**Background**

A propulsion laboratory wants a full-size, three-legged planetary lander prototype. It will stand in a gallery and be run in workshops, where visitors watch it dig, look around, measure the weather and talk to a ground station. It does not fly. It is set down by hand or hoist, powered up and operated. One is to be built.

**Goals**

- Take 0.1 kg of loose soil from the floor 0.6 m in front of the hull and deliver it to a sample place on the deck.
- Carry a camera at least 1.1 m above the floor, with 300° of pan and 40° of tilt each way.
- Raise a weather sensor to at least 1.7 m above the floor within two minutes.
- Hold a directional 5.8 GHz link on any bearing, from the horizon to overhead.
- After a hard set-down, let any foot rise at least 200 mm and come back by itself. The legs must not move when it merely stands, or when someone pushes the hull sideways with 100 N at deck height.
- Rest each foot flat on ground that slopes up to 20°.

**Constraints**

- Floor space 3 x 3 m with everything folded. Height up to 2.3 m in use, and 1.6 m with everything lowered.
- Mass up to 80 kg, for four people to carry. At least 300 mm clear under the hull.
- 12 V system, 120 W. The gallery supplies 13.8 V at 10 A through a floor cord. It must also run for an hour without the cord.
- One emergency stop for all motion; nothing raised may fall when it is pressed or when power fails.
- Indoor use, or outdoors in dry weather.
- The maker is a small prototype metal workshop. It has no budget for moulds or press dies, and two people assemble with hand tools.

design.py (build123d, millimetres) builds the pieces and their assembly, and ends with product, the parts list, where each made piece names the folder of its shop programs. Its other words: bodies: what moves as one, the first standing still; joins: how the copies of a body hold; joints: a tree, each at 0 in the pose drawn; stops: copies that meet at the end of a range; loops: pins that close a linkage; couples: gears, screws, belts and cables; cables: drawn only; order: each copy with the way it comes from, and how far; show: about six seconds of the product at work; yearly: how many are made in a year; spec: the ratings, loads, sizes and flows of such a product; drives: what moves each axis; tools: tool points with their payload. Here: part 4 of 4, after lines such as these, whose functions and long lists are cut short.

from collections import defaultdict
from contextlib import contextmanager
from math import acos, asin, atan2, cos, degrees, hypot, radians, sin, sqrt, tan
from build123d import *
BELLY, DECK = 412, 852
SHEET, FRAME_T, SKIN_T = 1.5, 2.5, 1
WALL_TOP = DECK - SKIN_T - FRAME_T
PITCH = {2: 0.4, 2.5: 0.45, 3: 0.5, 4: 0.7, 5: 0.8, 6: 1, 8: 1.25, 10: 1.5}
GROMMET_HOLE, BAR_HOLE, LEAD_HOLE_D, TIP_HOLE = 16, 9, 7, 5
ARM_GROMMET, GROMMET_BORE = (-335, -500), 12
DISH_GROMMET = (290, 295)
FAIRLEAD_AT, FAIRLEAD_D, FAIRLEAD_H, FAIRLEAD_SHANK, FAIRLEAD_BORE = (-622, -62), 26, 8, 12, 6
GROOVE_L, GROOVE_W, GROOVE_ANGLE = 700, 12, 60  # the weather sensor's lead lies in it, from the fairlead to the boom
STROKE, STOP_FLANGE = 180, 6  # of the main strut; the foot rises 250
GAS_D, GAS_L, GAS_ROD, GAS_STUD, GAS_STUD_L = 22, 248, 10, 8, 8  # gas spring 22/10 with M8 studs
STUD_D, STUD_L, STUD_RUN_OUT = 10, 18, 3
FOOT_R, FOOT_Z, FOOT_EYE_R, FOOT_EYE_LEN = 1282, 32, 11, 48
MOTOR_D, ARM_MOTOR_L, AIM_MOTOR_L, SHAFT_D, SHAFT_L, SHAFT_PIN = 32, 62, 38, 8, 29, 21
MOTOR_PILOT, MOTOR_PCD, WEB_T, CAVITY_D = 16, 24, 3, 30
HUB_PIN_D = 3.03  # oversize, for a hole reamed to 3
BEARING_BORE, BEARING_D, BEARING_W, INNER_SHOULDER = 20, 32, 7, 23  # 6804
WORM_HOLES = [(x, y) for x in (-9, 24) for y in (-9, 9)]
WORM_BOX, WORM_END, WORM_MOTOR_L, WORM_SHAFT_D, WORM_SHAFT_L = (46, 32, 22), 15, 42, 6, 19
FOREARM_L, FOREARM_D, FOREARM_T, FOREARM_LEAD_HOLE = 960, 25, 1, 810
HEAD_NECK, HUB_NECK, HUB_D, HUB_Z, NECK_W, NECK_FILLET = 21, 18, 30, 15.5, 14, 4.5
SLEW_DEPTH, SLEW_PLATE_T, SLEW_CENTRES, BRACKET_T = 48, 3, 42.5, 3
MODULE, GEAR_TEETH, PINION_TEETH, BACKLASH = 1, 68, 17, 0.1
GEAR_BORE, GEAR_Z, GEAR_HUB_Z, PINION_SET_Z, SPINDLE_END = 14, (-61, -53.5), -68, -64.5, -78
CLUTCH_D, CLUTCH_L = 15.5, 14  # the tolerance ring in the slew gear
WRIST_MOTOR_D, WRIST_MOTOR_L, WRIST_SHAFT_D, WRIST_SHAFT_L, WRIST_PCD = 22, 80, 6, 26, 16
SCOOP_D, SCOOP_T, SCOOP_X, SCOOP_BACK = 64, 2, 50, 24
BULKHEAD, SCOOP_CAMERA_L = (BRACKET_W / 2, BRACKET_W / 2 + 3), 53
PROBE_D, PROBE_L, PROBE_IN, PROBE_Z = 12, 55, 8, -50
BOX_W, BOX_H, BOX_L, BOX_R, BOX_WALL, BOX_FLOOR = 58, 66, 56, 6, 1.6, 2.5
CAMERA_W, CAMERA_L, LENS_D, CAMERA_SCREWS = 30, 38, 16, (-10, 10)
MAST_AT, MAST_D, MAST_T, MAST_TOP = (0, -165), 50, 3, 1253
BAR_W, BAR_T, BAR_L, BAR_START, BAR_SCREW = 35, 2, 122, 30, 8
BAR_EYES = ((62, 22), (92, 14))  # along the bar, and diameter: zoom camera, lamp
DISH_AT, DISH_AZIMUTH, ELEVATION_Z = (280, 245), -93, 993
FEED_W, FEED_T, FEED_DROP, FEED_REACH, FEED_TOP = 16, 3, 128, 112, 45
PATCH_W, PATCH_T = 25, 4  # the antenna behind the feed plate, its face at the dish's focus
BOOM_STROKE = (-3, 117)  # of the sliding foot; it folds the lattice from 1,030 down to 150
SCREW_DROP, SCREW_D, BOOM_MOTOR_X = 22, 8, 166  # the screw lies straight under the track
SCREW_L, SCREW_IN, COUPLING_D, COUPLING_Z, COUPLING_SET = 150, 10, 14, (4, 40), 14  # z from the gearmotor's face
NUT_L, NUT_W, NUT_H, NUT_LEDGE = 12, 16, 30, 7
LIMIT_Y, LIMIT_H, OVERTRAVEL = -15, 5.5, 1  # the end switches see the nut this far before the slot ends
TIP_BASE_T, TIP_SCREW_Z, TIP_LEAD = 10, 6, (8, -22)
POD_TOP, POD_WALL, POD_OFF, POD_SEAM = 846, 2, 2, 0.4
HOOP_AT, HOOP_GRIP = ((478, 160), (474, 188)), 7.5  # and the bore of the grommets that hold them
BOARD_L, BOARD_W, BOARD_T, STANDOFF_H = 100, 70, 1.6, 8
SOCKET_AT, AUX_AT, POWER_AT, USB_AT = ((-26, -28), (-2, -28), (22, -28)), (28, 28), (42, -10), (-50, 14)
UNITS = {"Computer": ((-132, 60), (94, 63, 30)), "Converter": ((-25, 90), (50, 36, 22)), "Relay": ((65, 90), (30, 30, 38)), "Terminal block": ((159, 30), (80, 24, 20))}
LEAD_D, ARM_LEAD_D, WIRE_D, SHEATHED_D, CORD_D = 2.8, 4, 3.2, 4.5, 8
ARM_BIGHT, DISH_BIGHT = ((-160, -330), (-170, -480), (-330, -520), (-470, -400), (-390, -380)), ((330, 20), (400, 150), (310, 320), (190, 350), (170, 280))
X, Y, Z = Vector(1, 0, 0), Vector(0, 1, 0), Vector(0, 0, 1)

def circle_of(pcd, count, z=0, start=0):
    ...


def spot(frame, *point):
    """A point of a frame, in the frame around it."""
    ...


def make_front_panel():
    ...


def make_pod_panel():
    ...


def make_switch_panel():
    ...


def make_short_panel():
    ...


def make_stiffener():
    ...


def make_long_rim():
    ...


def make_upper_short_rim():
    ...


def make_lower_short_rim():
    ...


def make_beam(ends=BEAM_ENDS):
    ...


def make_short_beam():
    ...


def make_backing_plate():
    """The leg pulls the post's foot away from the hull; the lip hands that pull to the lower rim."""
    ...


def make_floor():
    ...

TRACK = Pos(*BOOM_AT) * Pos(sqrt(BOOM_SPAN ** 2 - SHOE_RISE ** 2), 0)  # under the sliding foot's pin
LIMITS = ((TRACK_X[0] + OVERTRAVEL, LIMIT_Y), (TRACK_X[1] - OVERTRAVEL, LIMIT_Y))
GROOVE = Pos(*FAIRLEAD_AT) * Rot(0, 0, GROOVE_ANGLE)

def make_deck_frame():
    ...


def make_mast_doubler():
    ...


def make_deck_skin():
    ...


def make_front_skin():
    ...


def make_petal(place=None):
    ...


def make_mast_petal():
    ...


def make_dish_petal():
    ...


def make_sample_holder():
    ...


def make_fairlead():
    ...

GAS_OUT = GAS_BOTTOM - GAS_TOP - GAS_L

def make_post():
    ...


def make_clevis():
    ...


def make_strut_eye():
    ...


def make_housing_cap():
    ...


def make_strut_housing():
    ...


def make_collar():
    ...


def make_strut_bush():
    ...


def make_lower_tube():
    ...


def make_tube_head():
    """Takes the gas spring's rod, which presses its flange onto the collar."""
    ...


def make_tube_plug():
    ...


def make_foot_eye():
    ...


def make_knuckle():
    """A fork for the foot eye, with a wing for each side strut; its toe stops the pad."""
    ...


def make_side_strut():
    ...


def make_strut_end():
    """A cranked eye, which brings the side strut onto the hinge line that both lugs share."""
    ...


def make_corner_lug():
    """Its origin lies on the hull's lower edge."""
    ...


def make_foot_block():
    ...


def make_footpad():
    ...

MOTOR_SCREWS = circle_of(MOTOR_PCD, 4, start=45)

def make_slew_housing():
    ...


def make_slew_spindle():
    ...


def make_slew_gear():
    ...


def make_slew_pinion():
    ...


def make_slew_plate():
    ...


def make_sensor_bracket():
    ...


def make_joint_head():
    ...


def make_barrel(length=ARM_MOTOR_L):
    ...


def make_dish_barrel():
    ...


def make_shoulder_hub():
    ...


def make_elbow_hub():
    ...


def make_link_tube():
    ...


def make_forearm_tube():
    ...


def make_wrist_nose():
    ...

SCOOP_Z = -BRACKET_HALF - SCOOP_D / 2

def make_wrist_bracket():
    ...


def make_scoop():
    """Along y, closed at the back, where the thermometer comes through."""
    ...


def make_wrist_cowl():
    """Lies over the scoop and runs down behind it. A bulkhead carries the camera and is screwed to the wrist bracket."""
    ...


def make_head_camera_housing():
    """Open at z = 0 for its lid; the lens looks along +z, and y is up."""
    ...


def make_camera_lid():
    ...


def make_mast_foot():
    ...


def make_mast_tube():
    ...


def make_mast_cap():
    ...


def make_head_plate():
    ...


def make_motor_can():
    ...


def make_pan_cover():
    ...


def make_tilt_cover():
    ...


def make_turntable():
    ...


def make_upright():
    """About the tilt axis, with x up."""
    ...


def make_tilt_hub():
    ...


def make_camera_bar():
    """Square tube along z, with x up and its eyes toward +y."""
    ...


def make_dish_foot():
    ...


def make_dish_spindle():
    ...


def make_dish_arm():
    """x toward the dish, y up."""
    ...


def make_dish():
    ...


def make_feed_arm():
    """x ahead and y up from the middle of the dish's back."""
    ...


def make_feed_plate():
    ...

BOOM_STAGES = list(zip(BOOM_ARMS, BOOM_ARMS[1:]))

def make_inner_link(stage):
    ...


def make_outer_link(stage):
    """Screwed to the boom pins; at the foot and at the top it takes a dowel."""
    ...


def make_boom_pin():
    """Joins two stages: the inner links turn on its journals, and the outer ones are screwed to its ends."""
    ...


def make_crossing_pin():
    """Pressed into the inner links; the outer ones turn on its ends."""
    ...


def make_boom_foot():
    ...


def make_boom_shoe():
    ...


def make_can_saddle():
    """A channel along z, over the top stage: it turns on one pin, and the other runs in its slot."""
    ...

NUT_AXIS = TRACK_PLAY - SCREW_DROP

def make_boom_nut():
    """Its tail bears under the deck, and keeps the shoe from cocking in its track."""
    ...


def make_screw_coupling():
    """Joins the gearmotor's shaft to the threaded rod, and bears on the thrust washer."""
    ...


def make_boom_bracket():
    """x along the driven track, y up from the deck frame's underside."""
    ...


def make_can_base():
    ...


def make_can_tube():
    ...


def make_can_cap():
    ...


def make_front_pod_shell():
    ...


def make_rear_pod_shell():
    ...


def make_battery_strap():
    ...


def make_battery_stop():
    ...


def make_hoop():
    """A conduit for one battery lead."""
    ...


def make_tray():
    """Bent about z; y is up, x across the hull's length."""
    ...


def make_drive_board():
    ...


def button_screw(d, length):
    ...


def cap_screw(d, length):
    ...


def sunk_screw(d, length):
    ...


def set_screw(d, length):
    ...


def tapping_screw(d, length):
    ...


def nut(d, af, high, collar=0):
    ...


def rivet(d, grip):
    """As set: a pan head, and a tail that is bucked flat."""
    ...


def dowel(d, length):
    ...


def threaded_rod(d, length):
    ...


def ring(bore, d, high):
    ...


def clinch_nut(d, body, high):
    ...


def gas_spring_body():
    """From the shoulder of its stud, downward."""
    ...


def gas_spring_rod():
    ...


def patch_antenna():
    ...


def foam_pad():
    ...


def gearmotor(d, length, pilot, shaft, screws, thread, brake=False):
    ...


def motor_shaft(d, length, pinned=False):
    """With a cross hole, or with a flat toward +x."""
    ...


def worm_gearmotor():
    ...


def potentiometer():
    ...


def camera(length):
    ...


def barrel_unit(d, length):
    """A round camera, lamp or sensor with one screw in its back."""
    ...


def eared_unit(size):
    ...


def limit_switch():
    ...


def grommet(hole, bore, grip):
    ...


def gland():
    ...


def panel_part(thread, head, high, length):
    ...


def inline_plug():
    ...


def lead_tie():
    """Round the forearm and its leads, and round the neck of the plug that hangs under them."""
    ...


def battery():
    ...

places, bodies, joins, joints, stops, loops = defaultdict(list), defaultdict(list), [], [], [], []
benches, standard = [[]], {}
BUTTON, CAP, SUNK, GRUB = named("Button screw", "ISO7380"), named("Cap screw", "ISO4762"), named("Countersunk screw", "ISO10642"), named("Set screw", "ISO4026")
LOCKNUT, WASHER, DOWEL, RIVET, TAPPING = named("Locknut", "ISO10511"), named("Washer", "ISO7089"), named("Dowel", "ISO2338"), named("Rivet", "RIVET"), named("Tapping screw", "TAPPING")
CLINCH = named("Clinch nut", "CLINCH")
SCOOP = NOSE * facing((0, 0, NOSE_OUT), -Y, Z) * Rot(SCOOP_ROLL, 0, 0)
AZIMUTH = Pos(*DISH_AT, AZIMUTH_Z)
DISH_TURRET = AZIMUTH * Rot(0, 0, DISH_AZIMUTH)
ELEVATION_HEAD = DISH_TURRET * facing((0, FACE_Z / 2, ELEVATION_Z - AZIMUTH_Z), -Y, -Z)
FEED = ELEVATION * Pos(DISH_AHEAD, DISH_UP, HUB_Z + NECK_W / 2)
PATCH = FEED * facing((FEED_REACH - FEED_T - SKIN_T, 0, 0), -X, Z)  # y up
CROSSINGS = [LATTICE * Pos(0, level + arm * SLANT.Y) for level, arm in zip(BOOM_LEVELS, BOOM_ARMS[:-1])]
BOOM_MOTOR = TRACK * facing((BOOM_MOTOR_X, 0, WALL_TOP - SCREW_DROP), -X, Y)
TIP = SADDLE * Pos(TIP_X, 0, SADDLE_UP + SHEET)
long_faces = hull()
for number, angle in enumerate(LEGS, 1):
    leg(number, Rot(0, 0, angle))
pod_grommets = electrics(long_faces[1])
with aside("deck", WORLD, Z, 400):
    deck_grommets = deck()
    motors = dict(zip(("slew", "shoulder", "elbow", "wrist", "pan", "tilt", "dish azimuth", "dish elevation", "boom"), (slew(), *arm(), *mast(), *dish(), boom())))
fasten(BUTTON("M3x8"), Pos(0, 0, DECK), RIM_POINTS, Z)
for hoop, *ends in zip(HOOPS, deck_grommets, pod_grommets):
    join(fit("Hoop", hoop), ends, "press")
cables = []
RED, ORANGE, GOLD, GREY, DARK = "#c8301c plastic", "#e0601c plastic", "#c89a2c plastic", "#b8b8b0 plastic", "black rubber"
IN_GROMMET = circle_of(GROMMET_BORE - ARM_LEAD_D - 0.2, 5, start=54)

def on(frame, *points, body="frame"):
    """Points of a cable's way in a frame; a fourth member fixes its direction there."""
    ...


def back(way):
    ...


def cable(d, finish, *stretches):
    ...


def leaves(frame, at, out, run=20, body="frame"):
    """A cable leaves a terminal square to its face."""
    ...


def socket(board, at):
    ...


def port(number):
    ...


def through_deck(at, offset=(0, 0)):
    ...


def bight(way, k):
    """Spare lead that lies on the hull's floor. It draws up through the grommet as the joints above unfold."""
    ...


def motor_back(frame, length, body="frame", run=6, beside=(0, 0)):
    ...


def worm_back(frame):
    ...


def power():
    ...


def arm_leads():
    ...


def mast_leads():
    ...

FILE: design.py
def dish_leads():
    up = [bight(DISH_BIGHT, k) + through_deck(DISH_GROMMET, IN_GROMMET[2 * k]) for k in range(2)]
    cable(LEAD_D, GREY, socket(2, SOCKET_AT[0]), through_deck(DISH_AT), motor_back(AZIMUTH, AIM_MOTOR_L))
    cable(LEAD_D, GREY, socket(2, SOCKET_AT[1]), up[0], on(ELEVATION_HEAD, (55, -50, -35), (14, -10, -64), body="dish turret"), motor_back(ELEVATION_HEAD, AIM_MOTOR_L, "dish turret"))
    cable(LEAD_D, RED, port(8), up[1], on(DISH_TURRET, (-20, -32, 10), body="dish turret"),
          on(FEED, (5, -FEED_DROP - 4, 14), (FEED_REACH - 30, -FEED_DROP, 11, X), (FEED_REACH - 9, -FEED_DROP + 22, 7, Y), (FEED_REACH - 7, -FEED_TOP, 6, Y), body="dish"), on(PATCH, (0, -PATCH_W / 2, PATCH_T / 2, Y), body="dish"))


def boom_leads():
    cable(LEAD_D, GREY, socket(2, SOCKET_AT[2]), worm_back(BOOM_MOTOR))
    for side, (x, y) in zip((-1, 1), LIMITS):
        cable(2, GREY, socket(2, (AUX_AT[0] + 2 * side, AUX_AT[1])), back(leaves(TRACK, (x + 6, y, WALL_TOP - LIMIT_H), -Z, 60)))
    lying = on(GROOVE * Pos(0, 0, DECK), (0, 0, 4, Z), (9, 0, FAIRLEAD_H + 5, X), (45, 0, 0.2, X), (GROOVE_L - 30, 0, 0.2, X))
    climbing = [point for j, at in enumerate(CROSSINGS[:-1]) for point in on(at, (12, 0, -TIP_LEAD[1]), body=f"boom inner {j + 1}")]
    cable(2, RED, socket(1, (AUX_AT[0] - 2, AUX_AT[1])), through_deck(FAIRLEAD_AT)[:1], lying, climbing, on(TIP, (*TIP_LEAD, -25, Z), (*TIP_LEAD, 8, Z), (2.7, -7.5, 40, Y + Z), body="can"))


for harness in (power, arm_leads, mast_leads, dish_leads, boom_leads):
    harness()

# ---------------------------------------------------------------- Assembly


def copies(name, piece):
    return [place * piece for place in places[name]]


if __name__ == "__main__":
    assembly = Compound(children=[
        *copies("Floor", make_floor()),  # Floor
        *copies("Beam", make_beam()),  # Beam
        *copies("Short beam", make_short_beam()),  # Short beam
        *copies("Long rim", make_long_rim()),  # Long rim
        *copies("Lower short rim", make_lower_short_rim()),  # Lower short rim
        *copies("Short panel", make_short_panel()),  # Short panel
        *copies("Upper short rim", make_upper_short_rim()),  # Upper short rim
        *copies("Front panel", make_front_panel()),  # Front panel
        *copies("Stiffener", make_stiffener()),  # Stiffener

        *copies("Pod panel", make_pod_panel()),  # Pod panel
        *copies("Switch panel", make_switch_panel()),  # Switch panel
        *copies("Backing plate", make_backing_plate()),  # Backing plate
        *copies("Post", make_post()),  # Post
        *copies("Clevis", make_clevis()),  # Clevis
        *copies("Corner lug", make_corner_lug()),  # Corner lug
        *copies("Strut end", make_strut_end()),  # Strut end
        *copies("Knuckle", make_knuckle()),  # Knuckle
        *copies("Foot eye", make_foot_eye()),  # Foot eye
        *copies("Tube plug", make_tube_plug()),  # Tube plug
        *copies("Tube head", make_tube_head()),  # Tube head
        *copies("Lower tube", make_lower_tube()),  # Lower tube
        *copies("Collar", make_collar()),  # Collar
        *copies("Strut bush", make_strut_bush()),  # Strut bush
        *copies("Strut housing", make_strut_housing()),  # Strut housing
        *copies("Housing cap", make_housing_cap()),  # Housing cap
        *copies("Strut eye", make_strut_eye()),  # Strut eye
        *copies("Side strut", make_side_strut()),  # Side strut
        *copies("Footpad", make_footpad()),  # Footpad
        *copies("Foot block", make_foot_block()),  # Foot block
        *copies("Tray", make_tray()),  # Tray
        *copies("Drive board", make_drive_board()),  # Drive board
        *copies("Battery stop", make_battery_stop()),  # Battery stop
        *copies("Battery strap", make_battery_strap()),  # Battery strap
        *copies("Front pod shell", make_front_pod_shell()),  # Front pod shell
        *copies("Rear pod shell", make_rear_pod_shell()),  # Rear pod shell
        *copies("Deck frame", make_deck_frame()),  # Deck frame
        *copies("Mast doubler", make_mast_doubler()),  # Mast doubler
        *copies("Deck skin", make_deck_skin()),  # Deck skin
        *copies("Front skin", make_front_skin()),  # Front skin
        *copies("Mast petal", make_mast_petal()),  # Mast petal
        *copies("Dish petal", make_dish_petal()),  # Dish petal
        *copies("Petal", make_petal()),  # Petal
        *copies("Sample holder", make_sample_holder()),  # Sample holder
        *copies("Fairlead", make_fairlead()),  # Fairlead
        *copies("Slew housing", make_slew_housing()),  # Slew housing
        *copies("Slew spindle", make_slew_spindle()),  # Slew spindle
        *copies("Slew plate", make_slew_plate()),  # Slew plate
        *copies("Slew gear", make_slew_gear()),  # Slew gear
        *copies("Slew pinion", make_slew_pinion()),  # Slew pinion
        *copies("Sensor bracket", make_sensor_bracket()),  # Sensor bracket
        *copies("Joint head", make_joint_head()),  # Joint head
        *copies("Barrel", make_barrel()),  # Barrel
        *copies("Shoulder hub", make_shoulder_hub()),  # Shoulder hub
        *copies("Link tube", make_link_tube()),  # Link tube
        *copies("Elbow hub", make_elbow_hub()),  # Elbow hub
        *copies("Forearm tube", make_forearm_tube()),  # Forearm tube
        *copies("Wrist nose", make_wrist_nose()),  # Wrist nose
        *copies("Scoop", make_scoop()),  # Scoop
        *copies("Wrist bracket", make_wrist_bracket()),  # Wrist bracket
        *copies("Wrist cowl", make_wrist_cowl()),  # Wrist cowl
        *copies("Camera lid", make_camera_lid()),  # Camera lid
        *copies("Mast foot", make_mast_foot()),  # Mast foot
        *copies("Mast tube", make_mast_tube()),  # Mast tube
        *copies("Mast cap", make_mast_cap()),  # Mast cap
        *copies("Head plate", make_head_plate()),  # Head plate
        *copies("Motor can", make_motor_can()),  # Motor can
        *copies("Pan cover", make_pan_cover()),  # Pan cover
        *copies("Turntable", make_turntable()),  # Turntable
        *copies("Upright", make_upright()),  # Upright
        *copies("Tilt cover", make_tilt_cover()),  # Tilt cover
        *copies("Tilt hub", make_tilt_hub()),  # Tilt hub
        *copies("Camera bar", make_camera_bar()),  # Camera bar
        *copies("Head camera housing", make_head_camera_housing()),  # Head camera housing
        *copies("Dish foot", make_dish_foot()),  # Dish foot
        *copies("Dish spindle", make_dish_spindle()),  # Dish spindle
        *copies("Dish barrel", make_dish_barrel()),  # Dish barrel
        *copies("Dish arm", make_dish_arm()),  # Dish arm
        *copies("Feed arm", make_feed_arm()),  # Feed arm
        *copies("Dish", make_dish()),  # Dish
        *copies("Feed plate", make_feed_plate()),  # Feed plate
        *copies("Boom shoe", make_boom_shoe()),  # Boom shoe
        *copies("Boom nut", make_boom_nut()),  # Boom nut
        *copies("Boom foot", make_boom_foot()),  # Boom foot
        *copies("Screw coupling", make_screw_coupling()),  # Screw coupling
        *copies("Boom bracket", make_boom_bracket()),  # Boom bracket
        *copies("Inner link 185", make_inner_link(0)),  # Inner link 185
        *copies("Inner link 170", make_inner_link(1)),  # Inner link 170
        *copies("Inner link 151", make_inner_link(4)),  # Inner link 151
        *copies("Inner link 114", make_inner_link(5)),  # Inner link 114
        *copies("Inner link 92", make_inner_link(6)),  # Inner link 92
        *copies("Inner link 74", make_inner_link(7)),  # Inner link 74
        *copies("Outer link 185", make_outer_link(0)),  # Outer link 185
        *copies("Outer link 170", make_outer_link(1)),  # Outer link 170
        *copies("Outer link 151", make_outer_link(4)),  # Outer link 151
        *copies("Outer link 114", make_outer_link(5)),  # Outer link 114
        *copies("Outer link 92", make_outer_link(6)),  # Outer link 92
        *copies("Outer link 74", make_outer_link(7)),  # Outer link 74
        *copies("Boom pin", make_boom_pin()),  # Boom pin
        *copies("Crossing pin", make_crossing_pin()),  # Crossing pin
        *copies("Can saddle", make_can_saddle()),  # Can saddle
        *copies("Can base", make_can_base()),  # Can base
        *copies("Can tube", make_can_tube()),  # Can tube
        *copies("Can cap", make_can_cap()),  # Can cap
        *copies("Hoop", make_hoop()),  # Hoop
        *copies("Gas spring body", gas_spring_body()),  # Gas spring body
        *copies("Gas spring rod", gas_spring_rod()),  # Gas spring rod
        *copies("Strut buffer", ring(GAS_ROD + 0.5, GAS_D, GAS_OUT - STROKE)),  # Strut buffer
        *copies("Standoff", ring(3, 4.2, STANDOFF_H)),  # Standoff
        *copies("Computer", eared_unit(UNITS["Computer"][1])),  # Computer
        *copies("Converter", eared_unit(UNITS["Converter"][1])),  # Converter
        *copies("Relay", eared_unit(UNITS["Relay"][1])),  # Relay
        *copies("Terminal block", eared_unit(UNITS["Terminal block"][1])),  # Terminal block
        *copies("Cord gland", gland()),  # Cord gland
        *copies("Gland nut", nut(16, 24, 8)),  # Gland nut
        *copies("Stop button", panel_part(22, 40, 26, 48)),  # Stop button
        *copies("Stop button ring", nut(22, 28, 6)),  # Stop button ring
        *copies("Main switch", panel_part(16, 16, 12, 30)),  # Main switch
        *copies("Main switch ring", nut(16, 20, 4)),  # Main switch ring
        *copies("Fuse holder", panel_part(12, 14, 14, 32)),  # Fuse holder
        *copies("Fuse holder ring", nut(12, 15, 4)),  # Fuse holder ring
        *copies("Battery pad", foam_pad()),  # Battery pad
        *copies("Battery", battery()),  # Battery
        *copies("Pod grommet", grommet(GROMMET_HOLE, HOOP_GRIP, POD_WALL)),  # Pod grommet
        *copies("Deck grommet", grommet(GROMMET_HOLE, GROMMET_BORE, SKIN_T + FRAME_T)),  # Deck grommet
        *copies("Hoop grommet", grommet(GROMMET_HOLE, HOOP_GRIP, SKIN_T + FRAME_T)),  # Hoop grommet
        *copies("Bearing outer ring", ring(24.3, BEARING_D, BEARING_W)),  # Bearing outer ring
        *copies("Bearing inner ring", ring(BEARING_BORE, 23.8, BEARING_W)),  # Bearing inner ring
        *copies("Slew gearmotor case", worm_gearmotor()),  # Slew gearmotor case
        *copies("Slew gearmotor shaft", motor_shaft(WORM_SHAFT_D, WORM_SHAFT_L - 0.5)),  # Slew gearmotor shaft
        *copies("Tolerance ring", ring(GEAR_BORE - 0.06, CLUTCH_D + 0.04, CLUTCH_L)),  # Tolerance ring
        *copies("Potentiometer case", potentiometer()),  # Potentiometer case
        *copies("Potentiometer shaft", motor_shaft(WORM_SHAFT_D, 14)),  # Potentiometer shaft
        *copies("Arm gearmotor case", gearmotor(MOTOR_D, ARM_MOTOR_L, MOTOR_PILOT, SHAFT_D, MOTOR_SCREWS, 3, brake=True)),  # Arm gearmotor case
        *copies("Arm gearmotor shaft", motor_shaft(SHAFT_D, SHAFT_L, pinned=True)),  # Arm gearmotor shaft
        *copies("Hardened dowel 3x30", dowel(HUB_PIN_D, HUB_D)),  # Hardened dowel 3x30
        *copies("Forearm grommet", grommet(LEAD_HOLE_D, 4, FOREARM_T + 0.5)),  # Forearm grommet
        *copies("Wrist gearmotor case", gearmotor(WRIST_MOTOR_D, WRIST_MOTOR_L, 10, WRIST_SHAFT_D, circle_of(WRIST_PCD, 2), 2)),  # Wrist gearmotor case
        *copies("Wrist gearmotor shaft", motor_shaft(WRIST_SHAFT_D, WRIST_SHAFT_L)),  # Wrist gearmotor shaft
        *copies("Lid grommet", grommet(LEAD_HOLE_D, 4, SKIN_T)),  # Lid grommet
        *copies("Camera", camera(BOX_L + 3)),  # Camera
        *copies("Scoop camera", camera(SCOOP_CAMERA_L)),  # Scoop camera
        *copies("Soil thermometer", dowel(PROBE_D, PROBE_L)),  # Soil thermometer
        *copies("Inline plug", inline_plug()),  # Inline plug
        *copies("Lead tie", lead_tie()),  # Lead tie
        *copies("Mast grommet", grommet(LEAD_HOLE_D, 4, MAST_T + 0.5)),  # Mast grommet
        *copies("Aiming gearmotor case", gearmotor(MOTOR_D, AIM_MOTOR_L, MOTOR_PILOT, SHAFT_D, MOTOR_SCREWS, 3)),  # Aiming gearmotor case
        *copies("Aiming gearmotor shaft", motor_shaft(SHAFT_D, SHAFT_L)),  # Aiming gearmotor shaft
        *copies("Bar grommet", grommet(BAR_HOLE, 6, BAR_T)),  # Bar grommet
        *copies("Zoom camera", barrel_unit(BAR_EYES[0][1], BAR_W)),  # Zoom camera
        *copies("Lamp", barrel_unit(BAR_EYES[1][1], BAR_W - 1)),  # Lamp
        *copies("Patch antenna", patch_antenna()),  # Patch antenna
        *copies("Boom gearmotor case", worm_gearmotor()),  # Boom gearmotor case
        *copies("Boom gearmotor shaft", motor_shaft(WORM_SHAFT_D, WORM_SHAFT_L - 0.5)),  # Boom gearmotor shaft
        *copies("Thrust washer", ring(WORM_SHAFT_D + 0.2, COUPLING_D, COUPLING_Z[0] - BRACKET_T)),  # Thrust washer
        *copies("Boom screw", threaded_rod(SCREW_D, SCREW_L)),  # Boom screw
        *copies("Limit switch", limit_switch()),  # Limit switch
        *copies("Can grommet", grommet(TIP_HOLE, 2.5, 3)),  # Can grommet
        *copies("Weather sensor", barrel_unit(16, 70)),  # Weather sensor
        *copies("Button screw M2.5x20", button_screw(2.5, 20)),  # Button screw M2.5x20
        *copies("Button screw M2.5x4", button_screw(2.5, 4)),  # Button screw M2.5x4
        *copies("Button screw M2.5x5", button_screw(2.5, 5)),  # Button screw M2.5x5
        *copies("Button screw M2.5x8", button_screw(2.5, 8)),  # Button screw M2.5x8
        *copies("Button screw M3x10", button_screw(3, 10)),  # Button screw M3x10
        *copies("Button screw M3x12", button_screw(3, 12)),  # Button screw M3x12
        *copies("Button screw M3x14", button_screw(3, 14)),  # Button screw M3x14
        *copies("Button screw M3x20", button_screw(3, 20)),  # Button screw M3x20
        *copies("Button screw M3x30", button_screw(3, 30)),  # Button screw M3x30
        *copies("Button screw M3x5", button_screw(3, 5)),  # Button screw M3x5
        *copies("Button screw M3x6", button_screw(3, 6)),  # Button screw M3x6
        *copies("Button screw M3x8", button_screw(3, 8)),  # Button screw M3x8
        *copies("Button screw M4x12", button_screw(4, 12)),  # Button screw M4x12
        *copies("Button screw M4x16", button_screw(4, 16)),  # Button screw M4x16
        *copies("Button screw M4x6", button_screw(4, 6)),  # Button screw M4x6
        *copies("Button screw M4x8", button_screw(4, 8)),  # Button screw M4x8
        *copies("Button screw M5x16", button_screw(5, 16)),  # Button screw M5x16
        *copies("Button screw M6x20", button_screw(6, 20)),  # Button screw M6x20
        *copies("Button screw M6x35", button_screw(6, 35)),  # Button screw M6x35
        *copies("Cap screw M2x12", cap_screw(2, 12)),  # Cap screw M2x12
        *copies("Cap screw M3x8", cap_screw(3, 8)),  # Cap screw M3x8
        *copies("Cap screw M6x25", cap_screw(6, 25)),  # Cap screw M6x25
        *copies("Cap screw M6x35", cap_screw(6, 35)),  # Cap screw M6x35
        *copies("Clinch nut M3", clinch_nut(3, 6.3, 1.5)),  # Clinch nut M3
        *copies("Clinch nut M4", clinch_nut(4, 7.9, 2)),  # Clinch nut M4
        *copies("Countersunk screw M4x12", sunk_screw(4, 12)),  # Countersunk screw M4x12
        *copies("Countersunk screw M5x16", sunk_screw(5, 16)),  # Countersunk screw M5x16
        *copies("Dowel 10x40", dowel(10, 40)),  # Dowel 10x40
        *copies("Dowel 10x55", dowel(10, 55)),  # Dowel 10x55
        *copies("Dowel 5x28", dowel(5, 28)),  # Dowel 5x28
        *copies("Dowel 5x32", dowel(5, 32)),  # Dowel 5x32
        *copies("Dowel 5x40", dowel(5, 40)),  # Dowel 5x40
        *copies("Dowel 8x30", dowel(8, 30)),  # Dowel 8x30
        *copies("Locknut M3", nut(3, 5.5, 2.4, 1.6)),  # Locknut M3
        *copies("Locknut M4", nut(4, 7, 3.2, 1.8)),  # Locknut M4
        *copies("Locknut M5", nut(5, 8, 4.7, 1.5)),  # Locknut M5
        *copies("Locknut M6", nut(6, 10, 5.2, 1.8)),  # Locknut M6
        *copies("Rivet 3.2x3", rivet(3.2, 3)),  # Rivet 3.2x3
        *copies("Rivet 3.2x4", rivet(3.2, 4)),  # Rivet 3.2x4
        *copies("Rivet 3.2x4.5", rivet(3.2, 4.5)),  # Rivet 3.2x4.5
        *copies("Set screw M3x4", set_screw(3, 4)),  # Set screw M3x4
        *copies("Set screw M4x10", set_screw(4, 10)),  # Set screw M4x10
        *copies("Set screw M4x8", set_screw(4, 8)),  # Set screw M4x8
        *copies("Tapping screw 2.9x9.5", tapping_screw(2.9, 9.5)),  # Tapping screw 2.9x9.5
        *copies("Washer M6", ring(6.4, 12, 1.6)),  # Washer M6
    ])

ALLOY, SHEET_ALLOY, EXTRUDED, ACETAL, BRASS = "aluminium 6061-T6", "aluminium 5052-H32", "aluminium 6063-T6", "acetal (POM)", "brass C360"
WHITE, BLACK, AMBER, COPPER, SILVER = "white paint", "black paint", "#c8801c paint", "#7a4128 paint", "#bdbab4 paint"
GAS_SPRING = "gas spring 22/10, stroke 200, 600 N, oil-damped"


def made(material, finish, *names):
    return {name: {"folder": name.lower().replace(" ", "_"), "material": material, "finish": finish} for name in names}


def tapped(d, points, depth, male=False, pitch=None):
    return [{"male": male, "d": d, "pitch": pitch or PITCH[d], "from": Vector(p), "to": Vector(p) + Z * depth} for p in points]


def unit(name, bought, grams, shaft_grams, threads):
    return {f"{name} case": {"bought": bought, "material": "steel", "finish": "blackened steel", "grams": grams, "threads": threads},
            f"{name} shaft": {"bought": bought, "material": "steel", "finish": "steel", "grams": shaft_grams}}


def article(bought, finish, grams, threads=(), material="plastic"):
    return {"bought": bought, "material": material, "finish": finish, "grams": grams, "threads": list(threads)}


pieces = {
    **made(SHEET_ALLOY, "aluminium", "Front panel", "Pod panel", "Switch panel", "Short panel", "Floor", "Deck skin", "Front skin", "Petal", "Mast petal", "Dish petal", "Slew plate", "Sensor bracket",
           "Head plate", "Mast doubler", "Feed arm", "Boom bracket", "Battery strap", "Hoop", "Tray"),
    **made(SHEET_ALLOY, BLACK, "Deck frame", "Footpad", "Feed plate"),
    **made(SHEET_ALLOY, WHITE, "Dish"),
    **made(SHEET_ALLOY, AMBER, "Camera lid"),
    **made(SHEET_ALLOY, COPPER, "Can saddle", *[f"{kind} link {sum(arms)}" for kind in ("Inner", "Outer") for arms in BOOM_STAGES]),
    **made(ALLOY, COPPER, "Boom foot"),
    **made(EXTRUDED, "aluminium", "Stiffener", "Long rim", "Upper short rim", "Lower short rim", "Beam", "Short beam", "Side strut", "Camera bar", "Battery stop"),
    **made(ALLOY, "aluminium", "Backing plate", "Collar", "Lower tube", "Tube plug", "Tube head", "Foot eye", "Knuckle", "Strut end", "Corner lug", "Foot block", "Slew housing", "Slew spindle", "Joint head", "Barrel", "Dish barrel", "Shoulder hub", "Elbow hub",
           "Link tube", "Forearm tube", "Wrist nose", "Wrist bracket", "Mast foot", "Mast tube", "Mast cap", "Turntable", "Upright", "Tilt hub", "Dish foot", "Dish spindle", "Dish arm"),
    **made(ALLOY, WHITE, "Post", "Clevis", "Strut eye", "Housing cap", "Strut housing"),
    **made(ALLOY, AMBER, "Motor can", "Can base", "Can tube"),
    **made(ALLOY, BLACK, "Can cap"),
    **made(ACETAL, "white plastic", "Sample holder", "Strut bush"),
    **made(BRASS, "brass", "Slew gear", "Boom shoe", "Boom nut", "Boom pin", "Crossing pin"),
    **made("stainless steel 303", "steel", "Slew pinion", "Screw coupling"),
    **made("PA12", "#c8801c plastic", "Wrist cowl", "Head camera housing", "Pan cover", "Tilt cover"),
    **made("PA12", "#a4a6a4 plastic", "Scoop"),
    **made("PA12", "white plastic", "Fairlead"),
    **made("PA12", SILVER, "Front pod shell", "Rear pod shell"),
    **made("FR4", "green plastic", "Drive board"),
    **standard,
    "Bearing outer ring": {"bought": "BEARING 6804"},
    "Bearing inner ring": {"bought": "BEARING 6804"},
    "Boom screw": {"bought": f"ROD M{SCREW_D}x{SCREW_L}"},
    "Standoff": {"bought": "STANDOFF M3x8"},
    "Cord gland": {"bought": "GLAND M16"},
    "Gland nut": {"bought": "ISO4035 M16x1.5"},
    **unit("Arm gearmotor", "high-torque planetary gear motor 32 mm 12 V 15 W, 913:1, 12 N m, with encoder and power-off brake", 330, 15, tapped(3, MOTOR_SCREWS, -7)),
    **unit("Aiming gearmotor", "flat gear motor 32 mm 12 V 3 W, 500:1, 0.5 N m, with encoder and overload clutch", 130, 15, tapped(3, MOTOR_SCREWS, -7)),
    **unit("Wrist gearmotor", "planetary gear motor 22 mm 12 V 4 W, 690:1, 1.5 N m, with encoder", 125, 7, tapped(2, circle_of(WRIST_PCD, 2), -7)),
    **unit("Slew gearmotor", "worm gear motor 370 12 V 6 W, 7 rpm, 1.2 N m, self-locking, with encoder", 160, 6, tapped(3, WORM_HOLES, -7)),
    **unit("Boom gearmotor", "worm gear motor 370 12 V 6 W, 60 rpm, 0.3 N m, self-locking, with encoder", 160, 6, tapped(3, WORM_HOLES, -7)),
    **unit("Potentiometer", "servo potentiometer 22 mm 5 kOhm", 14, 4, []),
    "Gas spring body": article(GAS_SPRING, "black paint", 240, tapped(GAS_STUD, [(0, 0)], GAS_STUD_L - 0.5, True), "steel"),
    "Gas spring rod": article(GAS_SPRING, "chrome", 150, tapped(GAS_STUD, [(0, 0)], -GAS_STUD_L, True), "steel"),
    "Strut buffer": article("rubber buffer ring 22 x 10.5 x 25", "black rubber", 8, material="rubber"),
    "Thrust washer": article("PTFE-faced thrust washer 6 x 14 x 1", "brass", 1, material="bronze"),
    "Patch antenna": article("self-adhesive patch antenna 5.8 GHz, 25 x 25 x 4, 50 Ohm, with coaxial lead", "white plastic", 8),
    "Hardened dowel 3x30": article("hardened oversize dowel pin 3.03 x 30", "steel", 1.7, material="steel"),
    "Tolerance ring": article("tolerance ring 14 x 15.5 x 14, slips at 8 N m", "steel", 2, material="steel"),
    "Battery pad": article("self-adhesive foam pad 60 x 12 x 4.5", "black rubber", 0.5, material="foam"),
    "Camera": article("USB camera module 30 mm 5 V 1 W", "black plastic", 25, tapped(3, [(x, 0) for x in CAMERA_SCREWS], 7)),
    "Scoop camera": article("USB camera module 30 mm 5 V 1 W, wide-angle", "black plastic", 25, tapped(3, [(x, 0) for x in CAMERA_SCREWS], 7)),
    "Zoom camera": article("USB bullet camera 22 mm 5 V 1 W", "black plastic", 25, tapped(3, [(0, 0)], 7)),
    "Lamp": article("LED spot lamp 14 mm 5 V 0.5 W", "grey plastic", 8, tapped(3, [(0, 0)], 7)),
    "Weather sensor": article("air temperature, humidity and pressure sensor 5 V", "white plastic", 15, tapped(3, [(0, 0)], 7)),
    "Soil thermometer": article("I2C temperature probe 12 mm, 5 V", "grey plastic", 6),
    "Inline plug": article("inline plug and socket, 4 poles, keyed", "#d8571c plastic", 9),
    "Lead tie": article("lacing tape", "#e8e0cc plastic", 1, material="fabric"),
    "Limit switch": article("inductive proximity switch, flat, 4 mm range, 5 to 24 V", "black plastic", 4),
    "Computer": article("single-board computer with radio and six USB ports, cased, 5 V 10 W", "grey plastic", 120),
    "Converter": article("DC-DC converter 12 V to 5 V 5 A", "black plastic", 60),
    "Relay": article("relay 12 V 30 A with coil diode", "black plastic", 35),
    "Terminal block": article("terminal block 10 way 20 A, with bridges", "black plastic", 45),
    "Battery": article("LiFePO4 battery 12.8 V 12 Ah with protection circuit, thermistor and fuse", "black plastic", 1500),
    "Stop button": article("emergency stop button 22 mm, latching, 1 NC 10 A", "red plastic", 55, tapped(22, [(0, 0)], -14, True, 1.5)),
    "Stop button ring": article("lock ring M22x1.5", "black plastic", 3, tapped(22, [(0, 0)], 6, pitch=1.5)),
    "Main switch": article("latching push-button switch 16 mm, 12 V 15 A", "black plastic", 12, tapped(16, [(0, 0)], -14, True, 1)),
    "Main switch ring": article("lock ring M16x1", "black plastic", 2, tapped(16, [(0, 0)], 4, pitch=1)),
    "Fuse holder": article("panel fuse holder with fuse 5x20 10 A", "black plastic", 8, tapped(12, [(0, 0)], -14, True, 1)),
    "Fuse holder ring": article("lock ring M12x1", "black plastic", 1, tapped(12, [(0, 0)], 4, pitch=1)),
    "Deck grommet": article("rubber grommet 16 x 12, for 3.5 mm", "black rubber", 1, material="rubber"),
    "Hoop grommet": article("rubber grommet 16 x 7.5, for 3.5 mm", "black rubber", 2, material="rubber"),
    "Mast grommet": article("rubber grommet 7 x 4, for 3.5 mm", "black rubber", 0.3, material="rubber"),
    "Forearm grommet": article("rubber grommet 7 x 4, for 1.5 mm", "black rubber", 0.2, material="rubber"),
    "Bar grommet": article("rubber grommet 9 x 6, for 2 mm", "black rubber", 0.4, material="rubber"),
    "Lid grommet": article("rubber grommet 7 x 4, for 1 mm", "black rubber", 0.2, material="rubber"),
    "Can grommet": article("rubber grommet 5 x 2.5, for 3 mm", "black rubber", 0.1, material="rubber"),
    "Pod grommet": article("rubber grommet 16 x 7.5, for 2 mm", "black rubber", 2, material="rubber"),
}
pieces["Tube plug"]["threads"] = tapped(STUD_D, [(0, 0, -STUD_RUN_OUT)], STUD_RUN_OUT - STUD_L, True)
pieces["Foot eye"]["threads"] = tapped(STUD_D, [(0, 0, FOOT_EYE_LEN)], -STUD_L - 3)
pieces["Boom nut"]["threads"] = [{"male": False, "d": SCREW_D, "pitch": PITCH[SCREW_D], "from": (-NUT_L / 2, 0, NUT_AXIS), "to": (NUT_L / 2, 0, NUT_AXIS)}]

RATINGS = {"slew": (4, 7, 10), "shoulder": (12, 14, 6), "elbow": (12, 14, 10), "wrist": (1.5, 2, 30), "pan": (0.5, 1, 20), "tilt": (0.5, 1, 20),
           "dish azimuth": (0.5, 1, 20), "dish elevation": (0.5, 1, 20), "boom": (230, 460, 1.25)}  # N m rated and peak, degrees a second; the boom in N at the shoe and mm a second
BRAKED = ("shoulder", "elbow")  # the brakes hold 30 N m at the joint, three times the straight arm's load, and slip above that
BOOM_DOWN = BOOM_STROKE[1] - OVERTRAVEL

product = {
    "name": "Three-legged lander prototype",
    "yearly": 1,
    "pieces": pieces,
    "bodies": {name: [] if name == "frame" else members for name, members in bodies.items()},
    "joins": joins,
    "joints": joints,
    "stops": stops,
    "loops": loops,
    "couples": [{"follows": "slew pinion", "drive": "slew", "ratio": -GEAR_TEETH / PINION_TEETH, "between": ["Slew pinion-1", "Slew gear-1"]},
                {"follows": "boom screw", "drive": "boom", "ratio": 360 / PITCH[SCREW_D], "between": ["Boom screw-1", "Boom nut-1"]}],
    "drives": [{"joint": name, "by": motors[name], "rated": rated, "peak": peak, "speed": speed, "brake": name in BRAKED} for name, (rated, peak, speed) in RATINGS.items()],
    "tools": [{"on": "Scoop-1", "at": spot(SCOOP, SCOOP_X, -20, SCOOP_Z), "payload_kg": 0.1}],
    # Rails, all called 12 V. In: 13.8 V 10 A by the cord, from an outside supply that limits its current and floats the battery; on ways 1, 2 (plus) and 3 to 6 (0 V) of the terminal block.
    # Switched, 10 A: through the fuse and the main switch to ways 7, 8. Logic, 5 V 5 A: the converter, to the computer and the lamp.
    # Motors, 8 A: ways 9, 10, behind the relay, whose coil hangs on the stop button. When it drops the brakes close, and the boards stay alive on USB;
    # a diode on each board keeps USB from feeding the dead rail and the brakes.
    # Each motor has a DRV8871 and one lead from a keyed eight-pin socket: motor, 5 V, encoder and, for shoulder and elbow, the brake, which Q1 switches. There is no fan.
    # Each board's first socket is limited to 0.64 A, so that a blocked scoop doesn't strip the wrist's gears; the other two to 2 A.
    # Board 1: pan, shoulder, slew; its sensor socket reads the slew's potentiometer.
    # Board 2: wrist, elbow, tilt; its sensor socket is the I2C bus of the weather sensor (the thin lead up the boom) and the soil thermometer, with the pull-ups switched on.
    # Board 3: dish azimuth, dish elevation, boom; its sensor socket reads the boom's two end switches.
    # Computer: USB to the three boards and the three cameras; coaxial lead from its radio to the patch antenna at the dish's focus.
    "cables": cables,
    "order": benches[0],
    "show": [{"move": {"slew": -43, "pan": -40, "tilt": 10, "dish azimuth": 70, "dish elevation": 50, "boom": BOOM_DOWN}, "seconds": 1.2},
             {"move": {"shoulder": 125, "elbow": 62, "wrist": 20, "pan": -30, "tilt": 40}, "seconds": 1.5},
             {"move": {"slew": -55}, "seconds": 0.6},
             {"move": {"shoulder": 20, "elbow": 30, "wrist": -50, "tilt": 0, "boom": 0}, "seconds": 1.4},
             {"move": {"slew": 43, "shoulder": -37.5, "elbow": -12, "pan": 45, "dish azimuth": 0, "dish elevation": 0}, "seconds": 1.1},
             {"move": {"wrist": 55, "tilt": 30}, "seconds": 0.5}],
    "spec": {"grams": 60000, "volts": 12, "watts": 120},
}
